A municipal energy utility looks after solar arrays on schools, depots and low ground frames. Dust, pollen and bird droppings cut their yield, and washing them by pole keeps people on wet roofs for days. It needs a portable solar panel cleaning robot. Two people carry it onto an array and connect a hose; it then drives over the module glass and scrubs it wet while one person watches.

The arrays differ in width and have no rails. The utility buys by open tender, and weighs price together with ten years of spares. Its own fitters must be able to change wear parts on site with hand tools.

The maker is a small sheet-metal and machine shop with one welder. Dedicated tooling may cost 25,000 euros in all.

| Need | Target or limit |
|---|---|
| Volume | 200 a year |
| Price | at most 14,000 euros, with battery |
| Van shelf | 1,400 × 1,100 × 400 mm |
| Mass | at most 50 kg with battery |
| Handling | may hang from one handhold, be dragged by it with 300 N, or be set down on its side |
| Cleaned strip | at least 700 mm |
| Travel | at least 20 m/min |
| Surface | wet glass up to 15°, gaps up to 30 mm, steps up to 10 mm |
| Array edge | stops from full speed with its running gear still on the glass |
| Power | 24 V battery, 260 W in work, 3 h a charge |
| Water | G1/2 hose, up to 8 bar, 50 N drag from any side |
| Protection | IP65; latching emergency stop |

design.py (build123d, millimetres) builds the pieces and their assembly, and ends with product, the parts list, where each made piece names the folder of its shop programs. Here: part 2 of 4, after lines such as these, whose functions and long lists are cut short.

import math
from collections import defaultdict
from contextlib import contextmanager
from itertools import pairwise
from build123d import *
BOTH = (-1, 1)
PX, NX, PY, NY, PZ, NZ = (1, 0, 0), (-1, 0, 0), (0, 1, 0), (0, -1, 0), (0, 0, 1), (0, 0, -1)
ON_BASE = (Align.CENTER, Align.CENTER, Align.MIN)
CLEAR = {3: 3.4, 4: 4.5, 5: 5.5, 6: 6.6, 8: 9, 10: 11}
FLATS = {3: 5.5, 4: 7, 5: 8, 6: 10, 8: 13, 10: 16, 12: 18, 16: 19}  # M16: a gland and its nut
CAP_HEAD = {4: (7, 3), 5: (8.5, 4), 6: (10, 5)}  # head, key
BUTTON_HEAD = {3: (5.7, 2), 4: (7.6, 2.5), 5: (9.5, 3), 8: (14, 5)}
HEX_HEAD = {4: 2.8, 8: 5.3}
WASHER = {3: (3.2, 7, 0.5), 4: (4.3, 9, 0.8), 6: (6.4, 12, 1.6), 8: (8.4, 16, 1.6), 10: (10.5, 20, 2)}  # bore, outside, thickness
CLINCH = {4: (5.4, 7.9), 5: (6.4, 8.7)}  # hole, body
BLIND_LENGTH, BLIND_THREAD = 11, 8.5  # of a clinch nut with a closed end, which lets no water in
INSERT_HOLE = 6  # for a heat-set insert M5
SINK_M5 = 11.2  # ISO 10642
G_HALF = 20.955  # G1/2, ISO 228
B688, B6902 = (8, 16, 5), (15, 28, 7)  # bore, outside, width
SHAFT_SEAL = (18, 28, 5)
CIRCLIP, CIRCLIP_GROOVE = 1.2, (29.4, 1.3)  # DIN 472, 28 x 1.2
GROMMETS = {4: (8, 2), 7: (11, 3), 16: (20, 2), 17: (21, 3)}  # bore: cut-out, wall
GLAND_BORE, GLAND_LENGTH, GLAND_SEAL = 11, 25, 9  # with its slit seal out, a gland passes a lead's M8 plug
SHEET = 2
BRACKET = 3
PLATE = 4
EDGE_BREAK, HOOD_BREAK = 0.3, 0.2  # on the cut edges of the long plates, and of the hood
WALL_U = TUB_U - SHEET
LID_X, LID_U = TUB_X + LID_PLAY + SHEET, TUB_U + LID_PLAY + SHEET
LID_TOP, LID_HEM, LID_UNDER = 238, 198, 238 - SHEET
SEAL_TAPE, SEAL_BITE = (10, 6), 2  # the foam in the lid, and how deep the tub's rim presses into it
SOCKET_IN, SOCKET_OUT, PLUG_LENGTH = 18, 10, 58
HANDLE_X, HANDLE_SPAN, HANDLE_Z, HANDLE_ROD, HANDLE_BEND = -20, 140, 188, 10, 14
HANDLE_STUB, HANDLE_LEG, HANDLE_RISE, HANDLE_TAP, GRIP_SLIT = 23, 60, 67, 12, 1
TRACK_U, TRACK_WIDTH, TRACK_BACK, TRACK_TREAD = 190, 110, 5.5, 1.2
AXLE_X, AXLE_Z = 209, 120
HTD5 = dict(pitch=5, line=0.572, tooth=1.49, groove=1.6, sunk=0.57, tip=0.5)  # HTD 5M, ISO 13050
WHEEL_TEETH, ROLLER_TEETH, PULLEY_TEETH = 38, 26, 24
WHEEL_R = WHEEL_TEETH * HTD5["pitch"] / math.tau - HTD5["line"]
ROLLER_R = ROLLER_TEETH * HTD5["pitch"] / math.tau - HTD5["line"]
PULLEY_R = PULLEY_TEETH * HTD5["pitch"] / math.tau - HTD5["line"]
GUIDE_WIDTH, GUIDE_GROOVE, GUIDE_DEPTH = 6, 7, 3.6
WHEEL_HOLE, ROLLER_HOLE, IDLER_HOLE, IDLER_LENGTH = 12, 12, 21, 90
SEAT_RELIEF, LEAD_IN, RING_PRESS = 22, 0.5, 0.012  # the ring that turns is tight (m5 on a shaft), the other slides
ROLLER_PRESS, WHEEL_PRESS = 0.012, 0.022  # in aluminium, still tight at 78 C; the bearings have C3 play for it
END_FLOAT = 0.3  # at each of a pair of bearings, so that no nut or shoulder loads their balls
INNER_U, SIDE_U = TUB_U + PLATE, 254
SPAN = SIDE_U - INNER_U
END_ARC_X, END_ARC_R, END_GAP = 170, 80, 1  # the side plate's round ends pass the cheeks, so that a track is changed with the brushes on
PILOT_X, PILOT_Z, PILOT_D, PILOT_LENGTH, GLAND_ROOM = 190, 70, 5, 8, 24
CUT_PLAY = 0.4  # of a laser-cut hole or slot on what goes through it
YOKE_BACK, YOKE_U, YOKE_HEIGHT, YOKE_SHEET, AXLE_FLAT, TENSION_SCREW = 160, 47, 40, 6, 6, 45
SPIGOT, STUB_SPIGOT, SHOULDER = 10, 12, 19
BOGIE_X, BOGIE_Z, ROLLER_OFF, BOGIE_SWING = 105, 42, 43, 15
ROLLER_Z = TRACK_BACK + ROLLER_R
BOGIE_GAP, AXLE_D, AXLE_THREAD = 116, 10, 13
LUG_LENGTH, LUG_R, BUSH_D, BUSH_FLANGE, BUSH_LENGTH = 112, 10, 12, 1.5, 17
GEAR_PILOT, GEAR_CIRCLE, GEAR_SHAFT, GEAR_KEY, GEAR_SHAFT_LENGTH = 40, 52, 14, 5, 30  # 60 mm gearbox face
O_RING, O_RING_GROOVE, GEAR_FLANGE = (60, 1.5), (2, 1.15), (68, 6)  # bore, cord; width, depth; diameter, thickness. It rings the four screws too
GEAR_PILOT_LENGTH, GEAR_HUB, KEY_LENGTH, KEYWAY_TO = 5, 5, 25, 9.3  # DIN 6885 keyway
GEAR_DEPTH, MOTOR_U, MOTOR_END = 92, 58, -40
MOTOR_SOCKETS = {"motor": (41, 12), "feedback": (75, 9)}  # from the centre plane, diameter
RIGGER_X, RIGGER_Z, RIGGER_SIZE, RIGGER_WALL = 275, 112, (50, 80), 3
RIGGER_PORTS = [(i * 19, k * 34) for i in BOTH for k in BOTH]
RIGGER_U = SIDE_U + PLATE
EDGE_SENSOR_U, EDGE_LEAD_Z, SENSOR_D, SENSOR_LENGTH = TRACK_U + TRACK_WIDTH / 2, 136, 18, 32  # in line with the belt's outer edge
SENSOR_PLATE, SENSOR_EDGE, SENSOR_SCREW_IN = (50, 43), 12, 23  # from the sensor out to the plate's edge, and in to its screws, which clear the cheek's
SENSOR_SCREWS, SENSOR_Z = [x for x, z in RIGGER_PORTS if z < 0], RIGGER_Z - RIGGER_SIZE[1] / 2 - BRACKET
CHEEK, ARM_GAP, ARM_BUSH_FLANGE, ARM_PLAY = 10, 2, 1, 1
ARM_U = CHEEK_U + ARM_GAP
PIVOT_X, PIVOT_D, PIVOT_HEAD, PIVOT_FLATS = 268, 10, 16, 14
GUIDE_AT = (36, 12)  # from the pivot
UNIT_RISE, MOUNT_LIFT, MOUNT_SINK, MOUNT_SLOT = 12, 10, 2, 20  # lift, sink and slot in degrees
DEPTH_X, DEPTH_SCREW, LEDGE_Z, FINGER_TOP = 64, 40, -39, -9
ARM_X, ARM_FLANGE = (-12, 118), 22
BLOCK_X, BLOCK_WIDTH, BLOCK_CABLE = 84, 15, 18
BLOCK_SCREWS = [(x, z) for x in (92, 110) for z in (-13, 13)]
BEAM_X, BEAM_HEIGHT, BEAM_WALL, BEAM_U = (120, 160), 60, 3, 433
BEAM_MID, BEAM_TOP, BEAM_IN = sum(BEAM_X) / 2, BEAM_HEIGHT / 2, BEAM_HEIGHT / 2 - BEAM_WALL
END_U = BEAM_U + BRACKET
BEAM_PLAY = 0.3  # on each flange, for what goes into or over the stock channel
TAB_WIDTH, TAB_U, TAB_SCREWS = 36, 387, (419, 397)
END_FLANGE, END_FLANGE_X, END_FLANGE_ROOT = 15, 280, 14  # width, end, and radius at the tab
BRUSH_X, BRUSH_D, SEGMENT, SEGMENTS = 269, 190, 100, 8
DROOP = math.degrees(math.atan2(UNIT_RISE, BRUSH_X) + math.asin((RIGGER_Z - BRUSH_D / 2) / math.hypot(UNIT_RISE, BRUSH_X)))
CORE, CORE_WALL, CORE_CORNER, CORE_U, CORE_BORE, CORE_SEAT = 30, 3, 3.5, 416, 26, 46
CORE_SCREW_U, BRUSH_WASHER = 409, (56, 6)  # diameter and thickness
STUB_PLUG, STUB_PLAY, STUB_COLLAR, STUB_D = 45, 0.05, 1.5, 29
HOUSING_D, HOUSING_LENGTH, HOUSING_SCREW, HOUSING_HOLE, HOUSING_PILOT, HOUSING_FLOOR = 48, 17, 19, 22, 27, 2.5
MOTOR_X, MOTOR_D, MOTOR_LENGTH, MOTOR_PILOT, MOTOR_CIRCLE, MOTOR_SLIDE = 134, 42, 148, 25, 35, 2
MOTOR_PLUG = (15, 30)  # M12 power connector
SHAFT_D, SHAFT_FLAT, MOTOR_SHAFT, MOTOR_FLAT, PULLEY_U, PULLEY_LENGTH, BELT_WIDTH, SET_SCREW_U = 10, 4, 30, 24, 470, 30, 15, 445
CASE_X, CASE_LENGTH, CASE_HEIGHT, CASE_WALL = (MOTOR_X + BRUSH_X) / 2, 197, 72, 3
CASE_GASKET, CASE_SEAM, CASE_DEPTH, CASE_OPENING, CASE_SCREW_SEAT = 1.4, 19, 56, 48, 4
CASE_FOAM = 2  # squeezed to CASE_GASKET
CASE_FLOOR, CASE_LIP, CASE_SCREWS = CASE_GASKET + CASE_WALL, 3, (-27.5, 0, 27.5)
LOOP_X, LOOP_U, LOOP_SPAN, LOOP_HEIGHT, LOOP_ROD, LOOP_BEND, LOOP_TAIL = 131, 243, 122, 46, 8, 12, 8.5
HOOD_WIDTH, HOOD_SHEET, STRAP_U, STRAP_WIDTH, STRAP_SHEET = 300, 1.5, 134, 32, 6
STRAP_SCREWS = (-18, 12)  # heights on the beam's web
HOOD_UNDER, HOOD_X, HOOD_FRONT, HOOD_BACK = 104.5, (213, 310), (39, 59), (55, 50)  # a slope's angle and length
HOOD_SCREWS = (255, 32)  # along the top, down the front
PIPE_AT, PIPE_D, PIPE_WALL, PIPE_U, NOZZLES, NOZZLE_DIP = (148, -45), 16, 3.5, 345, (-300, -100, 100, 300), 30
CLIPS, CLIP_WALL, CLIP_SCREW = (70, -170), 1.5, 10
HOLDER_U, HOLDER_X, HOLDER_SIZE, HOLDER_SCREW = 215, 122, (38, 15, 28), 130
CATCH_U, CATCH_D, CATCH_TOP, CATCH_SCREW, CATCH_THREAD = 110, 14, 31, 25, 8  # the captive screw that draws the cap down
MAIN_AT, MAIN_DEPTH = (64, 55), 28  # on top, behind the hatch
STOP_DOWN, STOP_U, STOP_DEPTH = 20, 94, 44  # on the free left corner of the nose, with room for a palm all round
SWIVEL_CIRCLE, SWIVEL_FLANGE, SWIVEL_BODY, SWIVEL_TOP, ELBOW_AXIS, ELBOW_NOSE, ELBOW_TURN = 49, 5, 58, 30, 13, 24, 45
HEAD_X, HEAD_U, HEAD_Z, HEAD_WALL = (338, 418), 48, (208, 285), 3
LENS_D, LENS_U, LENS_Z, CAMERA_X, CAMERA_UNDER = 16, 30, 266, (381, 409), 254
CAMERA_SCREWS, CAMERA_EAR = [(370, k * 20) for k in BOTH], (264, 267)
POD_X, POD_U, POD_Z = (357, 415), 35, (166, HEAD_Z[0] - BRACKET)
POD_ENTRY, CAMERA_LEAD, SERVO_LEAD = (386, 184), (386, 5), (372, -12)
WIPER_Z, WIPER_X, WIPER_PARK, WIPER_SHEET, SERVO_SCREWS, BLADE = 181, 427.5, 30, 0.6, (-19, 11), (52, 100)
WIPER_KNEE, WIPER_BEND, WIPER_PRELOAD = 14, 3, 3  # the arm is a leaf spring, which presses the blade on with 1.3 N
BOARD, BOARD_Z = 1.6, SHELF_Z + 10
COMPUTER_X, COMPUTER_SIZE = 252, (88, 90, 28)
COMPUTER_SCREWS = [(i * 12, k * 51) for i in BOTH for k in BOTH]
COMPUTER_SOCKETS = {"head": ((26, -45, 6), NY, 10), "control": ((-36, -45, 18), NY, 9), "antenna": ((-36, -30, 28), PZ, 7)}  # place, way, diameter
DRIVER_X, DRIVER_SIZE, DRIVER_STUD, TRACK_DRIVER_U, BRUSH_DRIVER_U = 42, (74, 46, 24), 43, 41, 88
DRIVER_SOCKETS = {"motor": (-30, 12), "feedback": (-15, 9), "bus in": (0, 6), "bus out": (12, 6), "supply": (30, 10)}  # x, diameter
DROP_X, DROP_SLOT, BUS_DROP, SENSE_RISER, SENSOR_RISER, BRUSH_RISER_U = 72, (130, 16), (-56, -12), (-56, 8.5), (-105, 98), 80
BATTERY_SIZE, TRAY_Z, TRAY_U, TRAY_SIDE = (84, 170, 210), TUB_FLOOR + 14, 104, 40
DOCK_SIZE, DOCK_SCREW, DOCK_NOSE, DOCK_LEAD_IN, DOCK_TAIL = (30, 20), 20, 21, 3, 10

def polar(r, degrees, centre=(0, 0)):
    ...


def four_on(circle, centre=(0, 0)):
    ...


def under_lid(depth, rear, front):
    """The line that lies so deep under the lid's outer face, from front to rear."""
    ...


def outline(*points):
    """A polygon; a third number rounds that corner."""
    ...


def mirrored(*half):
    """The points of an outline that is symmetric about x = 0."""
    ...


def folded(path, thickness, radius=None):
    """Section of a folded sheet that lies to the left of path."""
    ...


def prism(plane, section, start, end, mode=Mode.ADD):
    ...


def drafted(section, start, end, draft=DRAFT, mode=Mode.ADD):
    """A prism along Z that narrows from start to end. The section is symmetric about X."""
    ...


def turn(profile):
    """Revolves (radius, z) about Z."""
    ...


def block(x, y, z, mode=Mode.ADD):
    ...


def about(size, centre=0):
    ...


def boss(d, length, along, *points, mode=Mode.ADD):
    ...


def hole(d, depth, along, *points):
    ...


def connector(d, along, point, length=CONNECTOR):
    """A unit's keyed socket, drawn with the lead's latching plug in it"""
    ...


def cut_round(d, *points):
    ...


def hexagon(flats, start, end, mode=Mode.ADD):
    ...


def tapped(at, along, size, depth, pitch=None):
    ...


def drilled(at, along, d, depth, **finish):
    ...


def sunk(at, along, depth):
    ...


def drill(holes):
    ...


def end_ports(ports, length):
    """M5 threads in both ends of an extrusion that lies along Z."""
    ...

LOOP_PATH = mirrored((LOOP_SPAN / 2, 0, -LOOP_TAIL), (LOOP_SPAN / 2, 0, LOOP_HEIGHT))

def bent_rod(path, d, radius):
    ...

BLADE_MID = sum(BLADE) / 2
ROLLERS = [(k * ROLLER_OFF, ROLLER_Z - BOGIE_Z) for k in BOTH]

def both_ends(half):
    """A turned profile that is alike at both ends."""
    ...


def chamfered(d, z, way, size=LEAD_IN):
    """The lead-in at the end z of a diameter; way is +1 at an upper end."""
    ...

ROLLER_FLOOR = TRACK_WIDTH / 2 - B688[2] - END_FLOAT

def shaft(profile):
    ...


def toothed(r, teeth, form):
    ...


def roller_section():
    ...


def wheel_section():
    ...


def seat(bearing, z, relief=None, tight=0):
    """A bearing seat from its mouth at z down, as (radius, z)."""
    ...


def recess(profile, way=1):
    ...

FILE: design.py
def guide_groove(r):
    with BuildSketch() as ring:
        Circle(r + 1)
        Circle(r - GUIDE_DEPTH, mode=Mode.SUBTRACT)
    prism(Plane.XY, ring.sketch, *about(GUIDE_GROOVE), Mode.SUBTRACT)


ROLLER_SEAT = seat((*B688[:2], TRACK_WIDTH / 2 - ROLLER_FLOOR), TRACK_WIDTH / 2, tight=ROLLER_PRESS)
WHEEL_SEAT = seat(B6902, TRACK_WIDTH / 2, SEAT_RELIEF, WHEEL_PRESS)
WHEEL_BORE = seat((0, GEAR_SHAFT, WALL_U + GEAR_HUB + GEAR_SHAFT_LENGTH - TRACK_U + TRACK_WIDTH / 2), TRACK_WIDTH / 2)  # its floor meets the shaft's end
IDLER_SEAT = seat(B6902, IDLER_LENGTH / 2, tight=WHEEL_PRESS)


def make_road_roller():
    with BuildPart() as roller:
        prism(Plane.XY, roller_section(), *about(TRACK_WIDTH))
        guide_groove(ROLLER_R)
        for k in BOTH:
            recess(ROLLER_SEAT, k)
    return roller.part


def make_drive_wheel():
    with BuildPart() as wheel:
        prism(Plane.XY, wheel_section(), *about(TRACK_WIDTH))
        guide_groove(WHEEL_R)
        recess(WHEEL_SEAT)
        recess(WHEEL_BORE, -1)
        block((0, KEYWAY_TO), about(GEAR_KEY), about(TRACK_WIDTH), Mode.SUBTRACT)
    return wheel.part


def make_idler_wheel():
    with BuildPart() as wheel:
        prism(Plane.XY, wheel_section(), *about(IDLER_LENGTH))
        guide_groove(WHEEL_R)
        Cylinder(IDLER_HOLE / 2, IDLER_LENGTH, mode=Mode.SUBTRACT)
        for k in BOTH:
            recess(IDLER_SEAT, k)
    return wheel.part


IDLER_STOP, IDLER_NOSE, IDLER_FLAT_WIDTH = IDLER_LENGTH / 2 - B6902[2] - END_FLOAT, SPAN / 2 + 20, 12
IDLER_FLAT_U, IDLER_SHOULDER = YOKE_U - 1 + IDLER_FLAT_WIDTH / 2, SPAN / 2 - WASHER[10][2]
IDLER_AXLE = [*chamfered(SPIGOT, -SPAN / 2 - PLATE + 0.5, -1), (SPIGOT / 2, -SPAN / 2),
              *chamfered(B6902[0], -SPAN / 2, -1), *both_ends([(9, IDLER_STOP), (B6902[0] / 2, IDLER_STOP)]),
              *chamfered(B6902[0], IDLER_SHOULDER, 1), (SPIGOT / 2, IDLER_SHOULDER), *chamfered(SPIGOT, IDLER_NOSE, 1, 1.1)]


def make_idler_axle():
    with BuildPart() as axle:
        shaft(IDLER_AXLE)
        for k in BOTH:  # flats by which the yoke keeps it from turning
            block((-SHOULDER, -AXLE_FLAT), about(SHOULDER), about(IDLER_FLAT_WIDTH, k * IDLER_FLAT_U), Mode.SUBTRACT)
    return axle.part


def make_tension_yoke():
    """A fork that pushes both ends of the idler's axle. Its screw's head stands behind the side plate's seventh slot."""
    back, side, tip, r = YOKE_BACK - AXLE_X, YOKE_U + YOKE_SHEET, 8, B6902[0] / 2
    with BuildPart() as yoke:
        prism(Plane.XY, folded([(tip, side), (back, side), (back, -side), (tip, -side)], YOKE_SHEET, 1.5 * YOKE_SHEET), *about(YOKE_HEIGHT))
        with BuildSketch(Plane.XZ):
            with Locations((tip, -CUT_PLAY / 2)):
                SlotCenterToCenter(2 * tip, 2 * r + CUT_PLAY / 2)
            with Locations((0, AXLE_FLAT + CUT_PLAY / 2 + r)):
                Rectangle(YOKE_HEIGHT, 2 * r, mode=Mode.SUBTRACT)
        extrude(amount=side, both=True, mode=Mode.SUBTRACT)
    return yoke.part


STUB_REACH = SIDE_U - TRACK_U - TRACK_WIDTH / 2
WHEEL_STUB = [*chamfered(B6902[0], -STUB_REACH - B6902[2], -1), (B6902[0] / 2, -STUB_REACH), (SHOULDER / 2, -STUB_REACH), (SHOULDER / 2, 0),
              (STUB_SPIGOT / 2, 0), *chamfered(STUB_SPIGOT, PLATE - 0.5, 1)]


def make_wheel_stub():
    with BuildPart() as stub:
        shaft(WHEEL_STUB)
        hole(8, WHEEL_STUB[-1][1] - WHEEL_STUB[0][1], PZ, (0, 0, WHEEL_STUB[0][1]))  # M8
    return stub.part


# ---------------------------------------------------------------- brush mounts

def outrigger_section():
    x, z = RIGGER_SIZE[0] / 2 - RIGGER_WALL, RIGGER_SIZE[1] / 2 - RIGGER_WALL
    port = [(x - 8.5, z, 1), (x - 8.5, z - 8.5, 4), (x, z - 8.5, 1)]
    with BuildSketch() as sketch:
        RectangleRounded(*RIGGER_SIZE, 3)
        add(outline(*mirrored(*port, *[(u, -v, r) for u, v, r in reversed(port)])), mode=Mode.SUBTRACT)
    return sketch.sketch


RIGGER_LENGTH = RIGGER_U - INNER_U
RIGGER_MID = (RIGGER_U + INNER_U) / 2
SENSOR_SEAT = (-RIGGER_SIZE[1] / 2, EDGE_SENSOR_U - RIGGER_MID)
RIGGER_HOLES = [*end_ports(RIGGER_PORTS, RIGGER_LENGTH), drilled((0, *SENSOR_SEAT), PY, SENSOR_D + 1, RIGGER_WALL + 2), *[tapped((x, SENSOR_SEAT[0], SENSOR_SEAT[1] - SENSOR_SCREW_IN), PY, 4, 13) for x in SENSOR_SCREWS]]
SENSOR_THREAD = [tapped((0, 0, 0), PZ, SENSOR_D, BRACKET + 2, 1)]


def make_outrigger():
    with BuildPart() as rigger:
        prism(Plane.XY, outrigger_section(), *about(RIGGER_LENGTH))
        drill(RIGGER_HOLES)
    return rigger.part


def make_sensor_plate():
    """With its two screws out, the sensor drops straight down on its lead's loop and is unplugged in the open."""
    with BuildPart() as plate:
        with BuildSketch():
            with Locations((0, SENSOR_EDGE - SENSOR_PLATE[1] / 2)):
                RectangleRounded(*SENSOR_PLATE, 4)
            cut_round(CLEAR[4], *[(x, -SENSOR_SCREW_IN) for x in SENSOR_SCREWS])
        extrude(amount=BRACKET)
        drill(SENSOR_THREAD)
    return plate.part


CHEEK_SCREWS = [(RIGGER_X - PIVOT_X + x, z) for x, z in RIGGER_PORTS]
CHEEK_HOLES = [*[tapped((x, y, CHEEK), NZ, 8, CHEEK + 3) for x, y in ((0, 0), GUIDE_AT)],
               *[sunk((x, y, z), way, CHEEK / 2 + 1) for x, y in CHEEK_SCREWS for z, way in ((CHEEK, NZ), (0, PZ))]]  # from both faces, so that it serves all four corners


def on_ledge(x):
    """A point on the cheek's ledge, which lies square to the depth screw."""
    return tuple(Vector(x, LEDGE_Z + UNIT_RISE).rotate(Axis.Z, -DROOP - MOUNT_SINK))[:2]


def cheek_outline():
    root, tip = on_ledge(DEPTH_X - 12), on_ledge(DEPTH_X + 8)  # ledge
    with BuildSketch() as sketch:
        add(outline((-32, -45), (tip[0], -45, 3), (*tip, 2), (*root, 3), (48, 22, 10), (38, 45, 5), (-32, 45)))
        cut_round(2 * END_ARC_R, (END_ARC_X - PIVOT_X, 0))
        fillet(sketch.vertices().group_by(Axis.X)[0], 2)
    return sketch.sketch


def make_cheek():
    with BuildPart() as cheek:
        prism(Plane.XY, cheek_outline(), 0, CHEEK)
        drill(CHEEK_HOLES)
    return cheek.part


PIVOT_GRIP, PIVOT_THREAD, PIVOT_RELIEF = ARM_GAP + BRACKET + ARM_PLAY, CHEEK, (6.2, 2)
PIVOT_PIN = [*chamfered(8, -PIVOT_THREAD, -1, 1), (4, -PIVOT_RELIEF[1]), (PIVOT_RELIEF[0] / 2, -PIVOT_RELIEF[1]), (PIVOT_RELIEF[0] / 2, 0),
             (PIVOT_D / 2 - 0.03, 0), (PIVOT_D / 2 - 0.03, PIVOT_GRIP)]


def make_pivot_pin():
    with BuildPart() as pin:
        shaft(PIVOT_PIN)
        hexagon(PIVOT_FLATS, PIVOT_GRIP, PIVOT_GRIP + PIVOT_HEAD)
    return pin.part


def arm_pivot(side):
    return [drilled((0, 0, -UNIT_RISE), (0, side, 0), BUSH_D - 0.2, BRACKET + 2, ream=BUSH_D)]


def mount_arm(side):
    """The arm's web lies on y = 0 and its flanges point toward side."""
    radius, middle = math.hypot(*GUIDE_AT), math.degrees(math.atan2(GUIDE_AT[1], GUIDE_AT[0])) + DROOP - MOUNT_LIFT + MOUNT_SLOT / 2
    swing = MOUNT_SLOT / 2 - math.degrees((CUT_PLAY + 0.03) / radius)
    with BuildPart() as arm:
        prism(Plane.YZ, folded([(ARM_FLANGE, BEAM_TOP), (0, BEAM_TOP), (0, -BEAM_TOP), (ARM_FLANGE, -BEAM_TOP)], BRACKET), *ARM_X)
        with BuildSketch(Plane.XZ):
            SlotArc(Edge.make_three_point_arc(*[polar(radius, middle + k * swing, (0, -UNIT_RISE)) for k in (-1, 0, 1)]), PIVOT_D + 2 * CUT_PLAY)
            with Locations(*BLOCK_SCREWS):
                Circle(CLEAR[5] / 2)
        extrude(amount=-BRACKET, mode=Mode.SUBTRACT)
        drill(arm_pivot(1))
        if side < 0:
            mirror(about=Plane.XZ, mode=Mode.REPLACE)
    return arm.part


def make_left_mount_arm():
    return mount_arm(1)


def make_right_mount_arm():
    return mount_arm(-1)


BLOCK_END, BLOCK_TOP = BEAM_X[1] - BEAM_WALL - 0.5, BEAM_IN - BEAM_PLAY
BLOCK_HOLES = [*[tapped((x, -BLOCK_WIDTH / 2, z), PY, 5, BLOCK_WIDTH + 2) for x, z in BLOCK_SCREWS],
               *[tapped((BEAM_MID, 0, k * BLOCK_TOP), (0, 0, -k), 6, 11) for k in BOTH], tapped((DEPTH_X, 0, FINGER_TOP), NZ, 6, BLOCK_TOP + FINGER_TOP + 2)]


def block_blank():
    """Its nose has a lead-in for the beam, and its finger takes the depth screw."""
    finger = DEPTH_X - 8
    with BuildPart(mode=Mode.PRIVATE) as blank:
        with BuildSketch(Plane.XZ):
            add(outline((finger, -BLOCK_TOP, 3), (BLOCK_END - 3, -BLOCK_TOP), (BLOCK_END, 1.5 - BLOCK_TOP), (BLOCK_END, BLOCK_TOP - 1.5), (BLOCK_END - 3, BLOCK_TOP),
                        (BLOCK_X, BLOCK_TOP, 3), (BLOCK_X, FINGER_TOP, 8), (finger, FINGER_TOP, 2)))
            cut_round(BLOCK_CABLE, (MOTOR_X, 0))  # the motor's plug passes
        extrude(amount=BLOCK_WIDTH / 2, both=True)
    return blank.part


def make_beam_block():
    with BuildPart() as piece:
        add(block_blank())
        drill(BLOCK_HOLES)
    return piece.part


# ---------------------------------------------------------------- brush units

BLOCK_U = ARM_U - BLOCK_WIDTH / 2
TAB_TOP = BEAM_TOP + BEAM_PLAY + BRACKET
LOOP_LEGS = [-LOOP_U + k * LOOP_SPAN / 2 for k in BOTH]


def beam_hole(x, y, side, d):
    return drilled((x, y, side * BEAM_TOP), (0, 0, -side), d, BEAM_WALL + 1)


BEAM_HOLES = [*[beam_hole(BEAM_MID, s * u, k, CLINCH[5][0]) for s in BOTH for k in BOTH for u in TAB_SCREWS],
              *[beam_hole(BEAM_MID, s * BLOCK_U, k, CLEAR[6]) for s in BOTH for k in BOTH],
              *[beam_hole(LOOP_X, y, 1, CLEAR[LOOP_ROD]) for y in LOOP_LEGS],
              *[drilled((BEAM_X[1], s * STRAP_U, z), NX, CLEAR[5], BEAM_WALL + 1) for s in BOTH for z in STRAP_SCREWS],
              *[beam_hole(HOLDER_SCREW, s * HOLDER_U, -1, CLINCH[5][0]) for s in BOTH],
              *[drilled((BEAM_X[1], y, CLIP_SCREW), NX, CLEAR[4], BEAM_WALL + 1) for y in CLIPS],
              *[drilled((BEAM_X[1], y, 12), NX, 4, BEAM_WALL + 1) for y in (290, 310, 330)]]


def make_beam():
    with BuildPart() as beam:
        block(BEAM_X, about(2 * BEAM_U), about(BEAM_HEIGHT))
        block((BEAM_X[0], BEAM_X[1] - BEAM_WALL), about(2 * BEAM_U), about(2 * BEAM_IN), Mode.SUBTRACT)
        drill(BEAM_HOLES)
    return beam.part


def arm_blank(rear):
    """An end plate with two flanges, which widen into tabs that lie on the beam. Z points outward from its inner face."""
    top, half, tab, flange, (back, front) = TAB_TOP, TAB_TOP - 2 * BRACKET, TAB_U - END_U, BRACKET - END_FLANGE, about(TAB_WIDTH, BEAM_MID)
    prism(Plane.YZ, folded(mirrored((top, tab), (top, BRACKET)), BRACKET), back, END_FLANGE_X)
    prism(Plane.XZ, outline((back, BRACKET), (back, tab, 3), (front, tab, 3), (front, flange, END_FLANGE_ROOT), (END_FLANGE_X, flange, 4), (END_FLANGE_X, BRACKET)), -top, top, Mode.INTERSECT)
    prism(Plane.XY, outline((rear, -half), (BRUSH_X + 27, -half, 8), (BRUSH_X + 27, half, 8), (rear, half)), 0, BRACKET)
    hole(CLEAR[5], 2 * top, PY, *[(BEAM_MID, -top, u - END_U) for u in TAB_SCREWS])
    hole(CLEAR[5], BRACKET, PZ, *[(BRUSH_X, k * HOUSING_SCREW) for k in BOTH])
    hole(HOUSING_PILOT + CUT_PLAY / 2, BRACKET, PZ, (BRUSH_X, 0))


def make_end_arm():
    with BuildPart() as arm:
        arm_blank(BEAM_MID - TAB_WIDTH / 2)
    return arm.part


def make_drive_arm():
    with BuildPart() as arm:
        arm_blank(MOTOR_X - 28)
        with BuildSketch() as opening:  # the motor slides in these slots to tension the belt
            with Locations((MOTOR_X, 0)):
                SlotCenterToCenter(MOTOR_SLIDE, MOTOR_PILOT + CUT_PLAY)
                with PolarLocations(MOTOR_CIRCLE / 4, 4, start_angle=45):
                    Rectangle(MOTOR_CIRCLE / 2, 2.5)
            with Locations(*four_on(MOTOR_CIRCLE, (MOTOR_X, 0))):
                SlotCenterToCenter(MOTOR_SLIDE, CLEAR[4])
            necks = opening.edges().filter_by(GeomType.LINE).filter_by(Axis.X, reverse=True)
            fillet(necks.vertices(), 0.5)
        extrude(amount=BRACKET, mode=Mode.SUBTRACT)
        hole(CLINCH[4][0], BRACKET, PZ, *[(CASE_X + x, 0) for x in CASE_SCREWS])
    return arm.part


HOUSING_OUTSIDE = [*chamfered(HOUSING_D, -HOUSING_LENGTH, -1, 1), *chamfered(HOUSING_D, 0, 1), (HOUSING_PILOT / 2, 0), *chamfered(HOUSING_PILOT, BRACKET, 1)]
HOUSING_SEAT = seat((*B6902[:2], HOUSING_LENGTH - HOUSING_FLOOR), HOUSING_LENGTH)  # from the brush's side: seal, circlip, bearing
CIRCLIP_Z = -HOUSING_FLOOR - B6902[2] - 2 * END_FLOAT - CIRCLIP  # each bearing floats between floor and circlip, so that both arms share a load along the brush
HOUSING_GROOVE = (CIRCLIP_Z, CIRCLIP_Z + CIRCLIP_GROOVE[1])
HOUSING_HOLES = [tapped((0, k * HOUSING_SCREW, 0), NZ, 5, HOUSING_LENGTH + 2) for k in BOTH]


def make_bearing_housing():
    with BuildPart() as housing:
        shaft(HOUSING_OUTSIDE)
        recess(HOUSING_SEAT, -1)
        recess([(CIRCLIP_GROOVE[0] / 2, z) for z in HOUSING_GROOVE])
        hole(HOUSING_HOLE, HOUSING_LENGTH + BRACKET, NZ, (0, 0, BRACKET))
        drill(HOUSING_HOLES)
    return housing.part


CORE_HOLES = [drilled((CORE / 2, 0, k * CORE_SCREW_U), NX, CLEAR[5], CORE + 1) for k in BOTH]
CORE_END = seat((0, CORE_BORE, CORE_SEAT), CORE_U)


def make_brush_core():
    with BuildPart() as core:
        with BuildSketch():
            RectangleRounded(CORE, CORE, CORE_CORNER)
            RectangleRounded(CORE - 2 * CORE_WALL, CORE - 2 * CORE_WALL, CORE_CORNER - CORE_WALL, mode=Mode.SUBTRACT)
        extrude(amount=CORE_U, both=True)
        for k in BOTH:  # bored for the stubs, which slide in
            recess(CORE_END, k)
        drill(CORE_HOLES)
    return core.part


def make_brush_washer():  # takes up the segments' tolerance
    with BuildPart() as washer:
        with BuildSketch():
            Circle(BRUSH_WASHER[0] / 2)
            RectangleRounded(CORE, CORE, CORE_CORNER, mode=Mode.SUBTRACT)
        extrude(amount=BRUSH_WASHER[1])
    return washer.part


# A stub's z is measured out from the end of the core.
BEARING_U = END_U - HOUSING_FLOOR - END_FLOAT - B6902[2]
STUB_SEAT, STUB_END, STUB_TIP = BEARING_U - CORE_U, END_U + BRACKET - CORE_U, PULLEY_U - CORE_U
PLUG_D, JOURNAL_D = CORE_BORE - STUB_PLAY, B6902[0] + RING_PRESS
STUB_BODY = [*chamfered(PLUG_D, -STUB_PLUG, -1, 1), (PLUG_D / 2, 0), (STUB_D / 2, 0), *chamfered(STUB_D, STUB_COLLAR, 1), (SHAFT_SEAL[0] / 2, STUB_COLLAR),
             *chamfered(SHAFT_SEAL[0], STUB_SEAT, 1), (JOURNAL_D / 2, STUB_SEAT)]
IDLE_STUB = [*STUB_BODY, *chamfered(JOURNAL_D, STUB_SEAT + B6902[2] + 0.8, 1)]
DRIVE_STUB = [*STUB_BODY, *chamfered(JOURNAL_D, STUB_END, 1), (SHAFT_D / 2, STUB_END), *chamfered(SHAFT_D, STUB_TIP, 1)]
STUB_HOLES = [tapped((k * PLUG_D / 2, 0, CORE_SCREW_U - CORE_U), (-k, 0, 0), 5, 11) for k in BOTH]
STUB_FLAT_LENGTH = 28


def brush_stub(profile):
    shaft(profile)
    drill(STUB_HOLES)


def make_idle_stub():
    with BuildPart() as stub:
        brush_stub(IDLE_STUB)
    return stub.part


def make_drive_stub():
    with BuildPart() as stub:
        brush_stub(DRIVE_STUB)
        block((SHAFT_FLAT, SHAFT_D), about(SHAFT_D), (STUB_TIP - STUB_FLAT_LENGTH, STUB_TIP), Mode.SUBTRACT)
    return stub.part


def case_opening(grow=0):
    """It passes over belt and pulleys, so that the belt is tensioned with the case off."""
    with BuildSketch() as sketch:
        SlotCenterToCenter(BRUSH_X - MOTOR_X, CASE_OPENING + 2 * grow)
    return sketch.sketch


def case_outline(inset):
    x, z = CASE_LENGTH / 2, CASE_HEIGHT / 2
    with BuildSketch() as sketch:
        add(outline(*mirrored((x - 5, -z, 17), (x + 1, 0, 70), (x - 5, z, 17))))
        if inset:
            offset(amount=-inset)
    return sketch.sketch


def make_case_gasket():
    with BuildPart() as gasket:
        prism(Plane.XY, case_opening(5), CASE_GASKET - CASE_FOAM, CASE_GASKET)
        prism(Plane.XY, case_opening(), CASE_GASKET - CASE_FOAM, CASE_GASKET, Mode.SUBTRACT)
    return gasket.part


def make_case_base():
    with BuildPart() as base:
        drafted(case_outline(0), CASE_SEAM, CASE_GASKET)
        drafted(case_outline(CASE_WALL / 2 + 0.15), CASE_SEAM, CASE_SEAM + CASE_LIP)
        drafted(case_outline(CASE_WALL - 0.1), CASE_SEAM + CASE_LIP, CASE_FLOOR, mode=Mode.SUBTRACT)
        fillet(base.faces().filter_by(Plane.XY).sort_by(Axis.Z)[1].edges(), 1.2)
        prism(Plane.XY, case_opening(), 0, CASE_FLOOR, Mode.SUBTRACT)
    return base.part

def make_case_cover():
    with BuildPart() as cover:
        drafted(case_outline(0), CASE_SEAM, CASE_DEPTH)
        fillet(cover.edges().group_by(Axis.Z)[-1], 2)
        drafted(case_outline(CASE_WALL), CASE_SEAM, CASE_DEPTH - CASE_WALL, mode=Mode.SUBTRACT)
        drafted(case_outline(CASE_WALL / 2 - 0.15), CASE_SEAM, CASE_SEAM + CASE_LIP + 0.3, mode=Mode.SUBTRACT)
        with Locations(*[(x, 0) for x in CASE_SCREWS]):  # hollow posts that stand on the drive arm
            Cone(6, 6.6, CASE_DEPTH, align=ON_BASE)
        fillet(cover.faces().filter_by(Plane.XY).sort_by(Axis.Z)[-2].edges(), 1.2)
        with Locations(*[(x, 0, CASE_SCREW_SEAT) for x in CASE_SCREWS]):
            Cone(3.9, 4.45, CASE_DEPTH - CASE_SCREW_SEAT, align=ON_BASE, mode=Mode.SUBTRACT)
        with Locations(*[(x, 0) for x in CASE_SCREWS]):
            Cone(CLEAR[4] / 2, CLEAR[4] / 2 + 0.1, CASE_SCREW_SEAT, align=ON_BASE, mode=Mode.SUBTRACT)
    return cover.part


def make_loop_handle():
    with BuildPart() as handle:
        bent_rod(LOOP_PATH, LOOP_ROD, LOOP_BEND)
    return handle.part


HOOD_KNEES = [(x, HOOD_UNDER) for x in HOOD_X]
HOOD_TIP = polar(HOOD_FRONT[1], -HOOD_FRONT[0], HOOD_KNEES[1])
HOOD_FIXINGS = [((HOOD_SCREWS[0], HOOD_UNDER), (0, 1)), (polar(HOOD_SCREWS[1], -HOOD_FRONT[0], HOOD_KNEES[1]), polar(1, 90 - HOOD_FRONT[0]))]  # point, way out
STRAP_HOLES = [*[tapped((x, 0, z), (-u, 0, -v), 4, STRAP_SHEET + 2) for (x, z), (u, v) in HOOD_FIXINGS],
               *[tapped((BEAM_X[1], 0, z), PX, 5, STRAP_SHEET + 2) for z in STRAP_SCREWS]]


def hood_blank():
    with BuildPart() as hood:
        prism(Plane.XZ, folded([polar(-HOOD_BACK[1], HOOD_BACK[0], HOOD_KNEES[0]), *HOOD_KNEES, HOOD_TIP], HOOD_SHEET, 2 * BRACKET), *about(HOOD_WIDTH))
        for (x, z), (u, v) in HOOD_FIXINGS:
            hole(CLEAR[4], HOOD_SHEET, (u, 0, v), *[(x, s * STRAP_U, z) for s in BOTH])
    return hood.part


def make_hood():
    with BuildPart() as hood:
        add(hood_blank())
        sides = hood.faces().filter_by(Plane.XZ)
        ends = hood.faces().filter_by(lambda face: abs(face.area - HOOD_WIDTH * HOOD_SHEET) < 1)
        chamfer((sides + ends).edges(), HOOD_BREAK)  # the polisher takes these edges off
    return hood.part


def make_hood_strap():
    web = BEAM_X[1]
    heel = (web, HOOD_UNDER - (HOOD_X[0] - web) * math.tan(math.radians(HOOD_BACK[0])))
    with BuildPart() as strap:
        prism(Plane.XZ, folded([HOOD_TIP, *HOOD_KNEES[::-1], heel, (web, -BEAM_IN)], STRAP_SHEET), *about(STRAP_WIDTH))
        drill(STRAP_HOLES)
    return strap.part


NOZZLE_WAY = Vector(1, 0, 0).rotate(Axis.Y, NOZZLE_DIP)
PIPE_HOLES = [*[tapped((0, k * PIPE_U, 0), (0, -k, 0), 10, 10, 1) for k in BOTH], *[dict(tapped((PIPE_D / 2, y, 0), NX, 6, 6, 0.75), depth=8) for y in NOZZLES]]


def make_spray_pipe():
    with BuildPart() as pipe:
        boss(PIPE_D, 2 * PIPE_U, PY, (0, -PIPE_U, 0))
        hole(PIPE_D - 2 * PIPE_WALL, 2 * PIPE_U, PY, (0, -PIPE_U, 0))
        drill(PIPE_HOLES)
    return pipe.part


HOLDER_UNDER = -BEAM_TOP - HOLDER_SIZE[2]
HOLDER_HOLES = [drilled((PIPE_AT[0], -HOLDER_SIZE[1] / 2, PIPE_AT[1]), PY, PIPE_D + 0.1, HOLDER_SIZE[1] + 1),
                drilled((HOLDER_SCREW, 0, HOLDER_UNDER), PZ, CLEAR[5], HOLDER_SIZE[2] + 1), tapped((PIPE_AT[0], 0, HOLDER_UNDER), PZ, 5, 8)]


def make_pipe_holder():
    with BuildPart() as holder:
        block((HOLDER_X, HOLDER_X + HOLDER_SIZE[0]), about(HOLDER_SIZE[1]), (HOLDER_UNDER, -BEAM_TOP))
        drill(HOLDER_HOLES)
    return holder.part


# ---------------------------------------------------------------- bought: fasteners and bearings

def screw_shank(size, length):
    return [(0, -length), *chamfered(size, -length, -1, min(0.12 * size, 0.6))]


def make_cap_screw(size, length):
    head, key = CAP_HEAD[size]
    with BuildPart() as screw:
        turn([*screw_shank(size, length), (size / 2, 0), (head / 2, 0), *chamfered(head, size, 1, size / 10), (0, size)])
        hexagon(key, 0.45 * size, size, Mode.SUBTRACT)
    return screw.part


def make_button_screw(size, length):
    (head, key), top = BUTTON_HEAD[size], 0.55 * size
    with BuildPart() as screw:
        turn([*screw_shank(size, length), (size / 2, 0), (head / 2, 0), (head / 2, 0.15 * top), (0.4 * head, 0.6 * top), (0.62 * key, top), (0, top)])
        hexagon(key, 0.4 * top, top, Mode.SUBTRACT)
    return screw.part


def make_countersunk_screw(length):
    with BuildPart() as screw:
        turn([*screw_shank(5, length), (2.5, 2.5 - SINK_M5 / 2), (SINK_M5 / 2, 0), (0, 0)])
        hexagon(3, -2.2, 0, Mode.SUBTRACT)
    return screw.part


def make_hex_bolt(size, length):
    with BuildPart() as bolt:
        turn([*screw_shank(size, length), (size / 2, 0), (0, 0)])
        hexagon(FLATS[size], 0, HEX_HEAD[size])
    return bolt.part


def make_set_screw(size, length):
    with BuildPart() as screw:
        turn([*screw_shank(size, length), (size / 2, 0), (0, 0)])
        hexagon(size / 2, -3, 0, Mode.SUBTRACT)
    return screw.part


def make_thumb_screw():  # its neck turns freely in the cap's insert, and its thread keeps it there
    neck = CATCH_THREAD - CATCH_SCREW
    with BuildPart() as screw:
        turn([*screw_shank(5, CATCH_SCREW), (2.5, neck), (1.9, neck + 0.6), (1.9, 0), (5, 0), (5, 6), (9, 6), *chamfered(18, 10, 1), (0, 10)])
    return screw.part


def make_lid_screw():  # its cone point finds the nut and draws the lid down onto its seal
    with BuildPart() as screw:
        add(make_button_screw(4, 10))
        turn([(0, -12), (0.4, -12), (1.52, -10), (0, -10)])
    return screw.part


def make_tapping_screw():
    with BuildPart() as screw:
        turn([(0, -9.5), (0.3, -9.5), (1.45, -7.2), (1.45, 0), (2.75, 0), (2.75, 1.4), (1.8, 2.4), (0, 2.4)])
    return screw.part


def make_nut(size, height, collar=0, flats=None):
    flats = flats or FLATS[size]
    with BuildPart() as nut:
        hexagon(flats, 0, height)
        if collar:
            boss(0.92 * flats, collar, PZ, (0, 0, height))
        hole(size, height + collar, PZ, (0, 0, 0))
    return nut.part


def make_ring(bore, outside, height):
    with BuildPart() as ring:
        turn([(bore / 2, 0), (outside / 2, 0), (outside / 2, height), (bore / 2, height)])
    return ring.part


def make_clinch_nut(size):
    shank, body = (d / 2 for d in CLINCH[size])
    with BuildPart() as nut:
        turn([(size / 2, -0.9), (shank, -0.9), (shank, 0), (body, 0), (body, 2), (size / 2, 2)])
    return nut.part


def make_blind_nut(size):
    shank, body = (d / 2 for d in CLINCH[size])
    with BuildPart() as nut:
        turn([(size / 2, -0.9), (shank, -0.9), (shank, 0), (body, 0), (body, 2), (shank + 0.3, 2), (shank + 0.3, BLIND_LENGTH, 1), (0, BLIND_LENGTH), (0, BLIND_THREAD), (size / 2, BLIND_THREAD)])
    return nut.part


def make_insert(length):
    with BuildPart() as insert:
        boss(INSERT_HOLE, length, NZ, (0, 0, 0))
        hole(5, length, NZ, (0, 0, 0))
    return insert.part


def make_circlip():
    r, eye = CIRCLIP_GROOVE[0] / 2, 2.3
    eyes = [polar(r - eye - 0.1, k * 24) for k in BOTH]
    with BuildPart() as clip:
        with BuildSketch():
            Circle(r)
            cut_round(2 * r - 4.8, (0.5, 0))
            add(outline((0, 0), *[polar(2 * r, k * 18) for k in BOTH]), mode=Mode.SUBTRACT)
            with Locations(*eyes):
                Circle(eye)
            cut_round(2, *eyes)
        extrude(amount=CIRCLIP)
    return clip.part


def make_pilot_pin():  # the sheet flows into a groove under its head, which is not drawn
    with BuildPart() as pin:
        shaft([(PILOT_D / 2, 0), *chamfered(PILOT_D, PILOT_LENGTH, 1, 0.8)])
        boss(PILOT_D + 3, 1, NZ, (0, 0, 0))
    return pin.part


def make_stud():
    with BuildPart() as stud:
        boss(3, 10, PZ, (0, 0, 0))
    return stud.part


def make_bush(length, flange):
    with BuildPart() as bush:
        turn([(AXLE_D / 2 + 0.02, -length), (BUSH_D / 2 + 0.025, -length), (BUSH_D / 2 + 0.025, 0), (9, 0), (9, flange), (AXLE_D / 2 + 0.02, flange)])
    return bush.part


def make_shaft_seal():
    bore, outside, width = SHAFT_SEAL
    with BuildPart() as seal:
        turn([(outside / 2, 0), (outside / 2, width), (outside / 2 - 1.2, width), (outside / 2 - 1.2, 1.2), (bore / 2 + 1.5, 1.2), (bore / 2 + 0.8, 4), (bore / 2 - 0.2, 3.5), (bore / 2 + 0.5, 0)])
    return seal.part


# ---------------------------------------------------------------- bought: belts and brushes

def belt_runs(wheels, form):
    """For each wheel (x, y, radius), anticlockwise: the angle at which the belt meets it, its wrap, and the length of belt before it."""
    leave = [math.atan2(b[1] - a[1], b[0] - a[0]) - math.acos((a[2] - b[2]) / math.dist(a[:2], b[:2])) for a, b in pairwise(wheels + wheels[:1])]
    straights = [math.sqrt(math.dist(a[:2], b[:2]) ** 2 - (a[2] - b[2]) ** 2) for a, b in pairwise(wheels + wheels[:1])]
    runs, length = [], 0
    for wheel, meet, part, straight in zip(wheels, leave[-1:] + leave, leave, straights):
        wrap = (part - meet + 1e-9) % math.tau
        runs.append((wheel, meet, wrap, length))
        length += wrap * (wheel[2] + form["line"]) + straight
    return runs, length


def belt_stations(wheels, form):
    """Frames on the belt's inner face at even steps; their x points outward."""
    runs, length = belt_runs(wheels, form)
    count = round(length / form["pitch"])
    for s in (k * length / count for k in range(count)):
        (x, y, r), meet, wrap, start = [run for run in runs if run[3] <= s][-1]
        turned = min((s - start) / (r + form["line"]), wrap)
        yield Pos(x, y) * Rot(0, 0, math.degrees(meet + turned)) * Pos(r, s - start - turned * (r + form["line"]))


def wheel_phases(wheels, form):
    """The angle at which each wheel has a groove, so that it meshes with the belt."""
    runs, length = belt_runs(wheels, form)
    step = length / round(length / form["pitch"])
    phases = []
    for (_, _, r), meet, wrap, start in runs:
        tooth = round((start + wrap * (r + form["line"]) / 2) / step) * step
        phases.append(math.degrees(meet + (tooth - start) / (r + form["line"])))
    return phases


def belt_outline(wheels, form, grow):
    arcs = [[polar(r + grow, math.degrees(meet + k * wrap / 2), (x, y)) for k in range(3)] for (x, y, r), meet, wrap, _ in belt_runs(wheels, form)[0] if wrap > 0.01]
    with BuildSketch() as sketch:
        with BuildLine():
            for arc, following in pairwise(arcs + arcs[:1]):
                ThreePointArc(*arc)
                Line(arc[2], following[0])
        make_face()
    return sketch.sketch


def belt_inside(wheels, form):
    """The room inside a belt, between its teeth. Their root radii of 0.43 are not drawn"""
    teeth = [Face(Wire.make_circle(form["tooth"])).moved(station * Pos(-form["sunk"], 0)) for station in belt_stations(wheels, form)]
    return belt_outline(wheels, form, 0).face().cut(*teeth)


ROLLER_XS = [k * BOGIE_X + x for k in BOTH for x, _ in ROLLERS]
TRACK_WHEELS = [*[(x, ROLLER_Z, ROLLER_R) for x in ROLLER_XS], (AXLE_X, AXLE_Z, WHEEL_R), (-AXLE_X, AXLE_Z, WHEEL_R)]
PULLEYS = [(MOTOR_X, 0, PULLEY_R), (BRUSH_X, 0, PULLEY_R)]


def make_track():
    rib = [(TRACK_BACK - TRACK_TREAD, -1.6), (TRACK_BACK, -1.1), (TRACK_BACK, 1.1), (TRACK_BACK - TRACK_TREAD, 1.6)]  # the tread's grain as cross ribs
    tread = Wire.make_polygon([(station * Pos(*p)).position for station in belt_stations(TRACK_WHEELS, HTD5) for p in rib])
    back = belt_outline(TRACK_WHEELS, HTD5, 1).wire()
    with BuildPart() as track:
        extrude(Face(back, belt_inside(TRACK_WHEELS, HTD5).wires()), amount=TRACK_WIDTH / 2, both=True)
        extrude(Face(back, belt_outline(TRACK_WHEELS, HTD5, 0.3 - GUIDE_DEPTH).wires()), amount=GUIDE_WIDTH / 2, both=True)
        extrude(Face(tread, [back]).moved(Pos(0, 0, -TRACK_WIDTH / 2)), amount=TRACK_WIDTH, dir=PZ)
    return track.part


def make_brush_belt():
    with BuildPart() as belt:
        extrude(Face(belt_outline(PULLEYS, HTD5, 1.7).wire(), belt_inside(PULLEYS, HTD5).wires()), amount=BELT_WIDTH, dir=PZ)
    return belt.part


PULLEY_FLANGE, PULLEY_HUB = 1.5, 24
PULLEY_SCREW = PULLEY_U - SET_SCREW_U


def make_pulley():
    face = BELT_WIDTH + 2
    with BuildPart() as pulley:
        prism(Plane.XY, toothed(PULLEY_R, PULLEY_TEETH, HTD5), PULLEY_FLANGE, PULLEY_FLANGE + face)
        boss(43, PULLEY_FLANGE, PZ, (0, 0, 0), (0, 0, PULLEY_FLANGE + face))
        boss(PULLEY_HUB, PULLEY_LENGTH, PZ, (0, 0, 0))
        hole(SHAFT_D, PULLEY_LENGTH, PZ, (0, 0, 0))
        hole(5, PULLEY_HUB, PX, (0, 0, PULLEY_SCREW))
    return pulley.part


def make_brush_segment():
    rows, tufts, root = 12, 48, 36  # each row of tufts, which bend on the glass, is drawn as one rigid star
    star = [polar(BRUSH_D / 2 if k % 2 else root, 180 * k / tufts) for k in range(2 * tufts)]
    with BuildPart() as segment:
        Cylinder(root - 2, SEGMENT)
        with BuildPart(mode=Mode.PRIVATE) as row:
            extrude(outline(*star), amount=2.2, both=True)
        with Locations(*[Pos(0, 0, (k + 0.5) * SEGMENT / rows - SEGMENT / 2) * Rot(0, 0, 2.9 * k) for k in range(rows)]):
            add(row.part)
        Box(CORE + 0.2, CORE + 0.2, SEGMENT, mode=Mode.SUBTRACT)
    return segment.part


# ---------------------------------------------------------------- bought: drives

KEY_AT = GEAR_HUB + (GEAR_SHAFT_LENGTH - KEY_LENGTH) / 2


def make_track_gearmotor():
    """Its flange lies on z = 0, the output points along Z and the motor along X."""
    axis, end = MOTOR_U - WALL_U, MOTOR_END + AXLE_X
    with BuildPart() as motor:
        boss(GEAR_PILOT, GEAR_PILOT_LENGTH, PZ, (0, 0, 0))
        boss(*GEAR_FLANGE, NZ, (0, 0, 0))
        boss(60, GEAR_DEPTH - 60, NZ, (0, 0, 0))  # planetary stages
        block(about(60), about(60), about(60, axis))  # bevel stage
        with BuildSketch(Plane.YZ.offset(30)):
            with Locations((0, axis)):
                RectangleRounded(57, 57, 8)
        extrude(amount=end - 85)  # motor
        boss(54, 32, PX, (end - 55, 0, axis))  # brake
        boss(48, 23, PX, (end - 23, 0, axis))  # encoder
        for u, d in MOTOR_SOCKETS.values():
            connector(d, PX, (end, 0, u - WALL_U))
        with BuildSketch():
            Circle((sum(O_RING) + O_RING_GROOVE[0]) / 2)
            Circle((sum(O_RING) - O_RING_GROOVE[0]) / 2, mode=Mode.SUBTRACT)
        extrude(amount=-O_RING_GROOVE[1], mode=Mode.SUBTRACT)
        hole(17.1, 25, NZ, (0, 0, 5))
        hole(5, 12, NZ, *four_on(GEAR_CIRCLE))
    return motor.part


def make_track_output():
    with BuildPart() as output:
        shaft([(8.5, -20), (8.5, GEAR_HUB), (GEAR_SHAFT / 2, GEAR_HUB), *chamfered(GEAR_SHAFT, GEAR_HUB + GEAR_SHAFT_LENGTH, 1)])
        block((GEAR_SHAFT / 2 - 3, GEAR_SHAFT), about(GEAR_KEY - 0.02), (KEY_AT, KEY_AT + KEY_LENGTH), Mode.SUBTRACT)  # keyway P9
    return output.part


def make_box(x, y, z):
    with BuildPart() as piece:
        Box(x, y, z, align=ON_BASE)
    return piece.part


def make_brush_gearmotor():
    with BuildPart() as motor:
        shaft([(19, -MOTOR_LENGTH), (MOTOR_D / 2, 2 - MOTOR_LENGTH), (MOTOR_D / 2, -50), (20, -50), (20, -48), (MOTOR_D / 2, -48), (MOTOR_D / 2, 0), (MOTOR_PILOT / 2, 0), (MOTOR_PILOT / 2, 2)])
        connector(MOTOR_PLUG[0], NZ, (0, 0, -MOTOR_LENGTH), MOTOR_PLUG[1])
        hole(SHAFT_D + 0.1, 22, NZ, (0, 0, 2))
        hole(4, 9, NZ, *four_on(MOTOR_CIRCLE))
    return motor.part


def make_brush_output():
    with BuildPart() as output:
        shaft([(SHAFT_D / 2, -20), *chamfered(SHAFT_D, MOTOR_SHAFT, 1)])
        block((SHAFT_FLAT, SHAFT_D), about(SHAFT_D), (MOTOR_SHAFT - MOTOR_FLAT, MOTOR_SHAFT), Mode.SUBTRACT)
    return output.part


SERVO_FACE = POD_X[1] - HEAD_WALL


def make_wiper_servo():
    with BuildPart() as servo:
        block((-22, 8), about(15), (-30, 0))
        block((SERVO_SCREWS[0] - 4, SERVO_SCREWS[1] + 4), about(15), (-6, 0))
        hole(8.1, 8, NZ, (0, 0, 0))
        hole(3, 6, NZ, *[(y, 0) for y in SERVO_SCREWS])
    return servo.part


def make_servo_output():
    shoulder = WIPER_X - SERVO_FACE
    with BuildPart() as output:
        boss(8, shoulder + 8, PZ, (0, 0, -8))
        with BuildSketch(Plane.XY.offset(shoulder)):
            Circle(3)
            Rectangle(4.6, 7, mode=Mode.INTERSECT)
        extrude(amount=WIPER_SHEET - 0.1)
        hole(3, 9, NZ, (0, 0, shoulder + WIPER_SHEET))
    return output.part


BLADE_PIVOT = (0, BLADE_MID, HEAD_X[1] - WIPER_X + 3.3)


def make_wiper_blade():
    lip, pivot = HEAD_X[1] - WIPER_X - 0.3, BLADE_PIVOT[2]  # the lip is bent by 0.3
    with BuildPart() as blade:
        prism(Plane.XZ, outline(*mirrored((2, pivot + 1.2), (2, pivot - 1.2), (0.8, pivot - 1.6), (0.3, lip))), -BLADE[1], -BLADE[0])
        boss(2, 7, PX, (-3.5, *BLADE_PIVOT[1:]))
    return blade.part


def make_wiper_clip():  # the blade rocks in it
    pivot = BLADE_PIVOT[2]
    with BuildPart() as clip:
        block(about(7), about(10, BLADE_MID), (pivot - 1.8, pivot + 4.8))
        block(about(4.2), about(10, BLADE_MID), (pivot - 1.8, pivot + 1.7), Mode.SUBTRACT)
        hole(2.1, 7, PX, (-3.5, *BLADE_PIVOT[1:]))
        prism(Plane.YZ, folded([(WIPER_KNEE, 0), polar(BLADE[1], -WIPER_BEND, (WIPER_KNEE, 0))], WIPER_SHEET), *about(3.96), Mode.SUBTRACT)  # tight on the arm
    return clip.part


# ---------------------------------------------------------------- bought: electrics

def make_battery():
    with BuildPart() as battery:
        Box(*BATTERY_SIZE, align=ON_BASE)
        fillet(battery.edges(), 4)
        block(about(DOCK_SIZE[0] + 4), about(2 * DOCK_SCREW + 18), (0, 10), Mode.SUBTRACT)
        block(about(DOCK_SIZE[0] + 0.4), about(DOCK_SIZE[1] + 0.4), (0, DOCK_NOSE + 0.5), Mode.SUBTRACT)
        top = BATTERY_SIZE[2]
        block(about(66), about(100), (top - 30, top), Mode.SUBTRACT)  # recessed handle
        block(about(16), about(100), (top - 8, top))
    return battery.part


def make_battery_dock():
    with BuildPart() as dock:
        block(about(DOCK_SIZE[0]), about(DOCK_SIZE[1]), (-DOCK_TAIL, DOCK_NOSE))
        chamfer(dock.edges().group_by(Axis.Z)[-1], DOCK_LEAD_IN, 2 * DOCK_LEAD_IN, reference=dock.faces().sort_by(Axis.Z)[-1])  # gathers the battery in
        block(about(DOCK_SIZE[0]), about(2 * DOCK_SCREW + 14), (0, 3))
        hole(CLEAR[4], 3, PZ, (0, DOCK_SCREW), (0, -DOCK_SCREW))
    return dock.part


def make_motor_driver():
    with BuildPart() as driver:
        Box(2 * DRIVER_STUD + 9, DRIVER_SIZE[1], 3, align=ON_BASE)
        Box(*DRIVER_SIZE, align=ON_BASE)
        for x, d in DRIVER_SOCKETS.values():
            connector(d, PZ, (x, 0, DRIVER_SIZE[2]))
        hole(CLEAR[3], 3, PZ, (DRIVER_STUD, 0), (-DRIVER_STUD, 0))
    return driver.part


def make_computer():
    with BuildPart() as computer:
        Box(*COMPUTER_SIZE, align=ON_BASE)
        Box(34, COMPUTER_SIZE[1] + 22, BOARD, align=ON_BASE)
        with Locations((6, 0, COMPUTER_SIZE[2])), GridLocations(8, 0, 8, 1):
            Box(4, COMPUTER_SIZE[1], 12, mode=Mode.SUBTRACT)
        for point, way, d in COMPUTER_SOCKETS.values():
            connector(d, way, point)
        hole(CLEAR[3], BOARD, PZ, *COMPUTER_SCREWS)
    return computer.part


def make_camera():
    with BuildPart() as camera:
        block(CAMERA_X, about(80), (CAMERA_UNDER, 2 * LENS_Z - CAMERA_UNDER))
        block((CAMERA_SCREWS[0][0] - 5, CAMERA_X[0]), about(50), CAMERA_EAR)
        hole(CLEAR[3], 3, PZ, *[(x, y, CAMERA_EAR[0]) for x, y in CAMERA_SCREWS])
        connector(10, NZ, (*CAMERA_LEAD, CAMERA_UNDER))  # M8: its plug passes the grommets' holes
        connector(6, NZ, (CAMERA_LEAD[0], SERVO_LEAD[1], CAMERA_UNDER))
        tip = HEAD_X[1]  # the sealed lenses end flush with the face plate
        boss(LENS_D, tip - CAMERA_X[1], PX, *[(CAMERA_X[1], k * LENS_U, LENS_Z) for k in BOTH])
        hole(LENS_D - 6, 0.1, NX, *[(tip, k * LENS_U, LENS_Z) for k in BOTH])
    return camera.part


def make_edge_sensor():
    with BuildPart() as sensor:
        boss(SENSOR_D, SENSOR_LENGTH, NZ, (0, 0, 0))
        connector(10, NZ, (0, 0, -SENSOR_LENGTH))  # M8: it comes out through the sensor's hole
        hexagon(24, 0, 4)
        boss(16, 3, PZ, (0, 0, 4))
    return sensor.part


def make_turned(*profile):
    with BuildPart() as piece:
        turn(profile)
    return piece.part


def make_socket(coupling):
    r = coupling / 2
    return make_turned((0, -SOCKET_IN), (9, -SOCKET_IN), (9, -10), (11, -10), (11, 0), (13.5, 0), (13.5, 3), (r, 3), (r, SOCKET_OUT), (0, SOCKET_OUT))


def make_plug(coupling):
    r = coupling / 2
    return make_turned((r, 4), (13, 4), (13, 20, 1), (11.5, 20), (11.5, 44, 6), (8, PLUG_LENGTH + 4), (0, PLUG_LENGTH + 4), (0, SOCKET_OUT), (r, SOCKET_OUT))


def make_stop_button():
    return make_turned((0, -STOP_DEPTH), (10, -STOP_DEPTH), (10, -12), (11, -12), (11, 0), (14.5, 0), (14.5, 10), (9, 10), (9, 16), (20, 16), (20, 27, 6), (0, 29))


def make_main_switch():
    return make_turned((0, -MAIN_DEPTH), (10, -MAIN_DEPTH), (10, -12), (11, -12), (11, 0), (13, 0), (13, 2), (9, 3), (9, 5, 1), (0, 5))


def make_vent():
    return make_turned((2.5, -10), (6, -10), (6, 0), (8.5, 0), (8.5, 6, 2), (0, 6), (0, 2), (2.5, 2))


def make_drain():  # water runs in at the floor, and out through its filter
    with BuildPart() as drain:
        add(make_vent())
        hole(3, 12, PX, (-6, 0, -SHEET - 1.5))
    return drain.part


def make_drain_nut():
    with BuildPart() as nut:
        add(make_nut(12, 6))
        block(about(22), about(4), (0, 3), Mode.SUBTRACT)
    return nut.part


def make_bearing_cap():
    r = HOUSING_HOLE / 2
    return make_turned((r - 1.2, -4.5), (r - 0.3, -4.5), (r + 0.15, -3.5), (r + 0.15, 0), (r + 2, 0), (r + 2, 1.5, 1), (0, 1.5), (0, 0), (r - 1.2, 0))


def make_grommet(size):
    cut_out, wall = GROMMETS[size]
    bore, neck = size / 2 + 0.1, cut_out / 2
    return make_turned((bore, -wall - 1.2), (neck + 1, -wall - 1.2), (neck + 1, -wall), (neck, -wall), (neck, 0), (neck + 1.5, 0), (neck + 1.5, 2, 1), (bore, 2))


def make_gland():  # body and cap nut as one
    with BuildPart() as gland:
        turn([(0, -8), (8, -8), (8, 5.5), (10.6, 5.5), (10.6, GLAND_LENGTH - 6), (7.6, GLAND_LENGTH), (0, GLAND_LENGTH)])
        hexagon(FLATS[16], 0, 3.5)
        hole(GLAND_BORE, GLAND_LENGTH + 8, PZ, (0, 0, -8))
    return gland.part


def make_gland_seal(lead):  # before the cap nut squeezes it onto the lead
    return make_ring(lead, GLAND_BORE + (GLAND_BORE - lead) / 5, GLAND_SEAL)


def make_edge_strip():
    with BuildPart() as strip:
        for grow, start, end, mode in ((2.5, -1, 0, Mode.ADD), (0, 0, SHEET, Mode.ADD), (2.5, SHEET, SHEET + 1, Mode.ADD), (-1, -1, SHEET + 1, Mode.SUBTRACT)):
            with BuildSketch() as slot:
                SlotOverall(DROP_SLOT[0] + 2 * grow, DROP_SLOT[1] + 2 * grow, rotation=90)
            prism(Plane.XY, slot.sketch, start, end, mode)
    return strip.part


def clip_height(lead):
    return lead / 2 + CLIP_WALL


def make_cable_clip(lead, screw):
    with BuildPart() as clip:
        with BuildSketch(Plane.XZ):
            with Locations((0, clip_height(lead))):
                Circle(clip_height(lead))
            Rectangle(CLIP_SCREW + 5, 2, align=(Align.MIN, Align.MIN))
            cut_round(lead, (0, clip_height(lead)))
        extrude(amount=5, both=True)
        hole(CLEAR[screw], 2, PZ, (CLIP_SCREW, 0))
    return clip.part


def make_flange_seal():
    with BuildPart() as seal:
        Torus((O_RING[0] + O_RING[1]) / 2, O_RING[1] / 2)
    return seal.part


def make_grip():
    half = HANDLE_SPAN / 2 - HANDLE_BEND
    with BuildPart() as grip:
        turn([*both_ends([(13, half - 14), (15.5, half - 5), (15.5, half - 1), (14.5, half)]), (HANDLE_ROD / 2 + 0.05, half), (HANDLE_ROD / 2 + 0.05, -half)])
        block((-16, 0), about(GRIP_SLIT), (-half, half), Mode.SUBTRACT)  # slit along its underside, so that it goes on after welding
    return grip.part


def make_lid_seal():
    (width, thickness), x, u = SEAL_TAPE, LID_X - SHEET - 0.1, LID_U - SHEET - 0.1
    with BuildPart() as seal:
        prism(Plane.XZ, folded(under_lid(SHEET, -x, x + thickness), thickness, SHEET), -u, u)
        block(about(2 * x), about(2 * u), (LID_HEM, LID_TOP), Mode.INTERSECT)
        block(about(2 * (x - width)), about(2 * (u - width)), (LID_HEM, LID_TOP), Mode.SUBTRACT)
    return seal.part


# ---------------------------------------------------------------- bought: water

def make_swivel_body():
    with BuildPart() as body:
        turn([(5, 0), (29, 0), (29, SWIVEL_FLANGE), (18.5, SWIVEL_FLANGE), (18.5, SWIVEL_BODY), (12.05, SWIVEL_BODY), (12.05, 20), (5, 20)])
        hole(CLEAR[4], SWIVEL_FLANGE, PZ, *four_on(SWIVEL_CIRCLE))
    return body.part


def make_swivel_rotor():
    top, inlet = SWIVEL_BODY + SWIVEL_TOP, G_HALF / 2
    return make_turned((5, 20), (12, 20), (12, SWIVEL_BODY + 0.5), (20.5, SWIVEL_BODY + 0.5), *chamfered(41, top, 1, 2), (inlet, top), (inlet, top - 15), (5, top - 15))


def make_elbow():
    with BuildPart() as elbow:
        boss(10, 7, NZ, (0, 0, 0))
        boss(15, ELBOW_AXIS + 7.5, PZ, (0, 0, 0))
        boss(14, ELBOW_NOSE, PX, (0, 0, ELBOW_AXIS))
        hole(6, ELBOW_AXIS + 10, PZ, (0, 0, -7))
        hole(6, ELBOW_NOSE, PX, (0, 0, ELBOW_AXIS))
    return elbow.part


def make_pipe_plug():
    with BuildPart() as plug:
        boss(10, 7, NZ, (0, 0, 0))
        hexagon(13, 0, 5)
    return plug.part
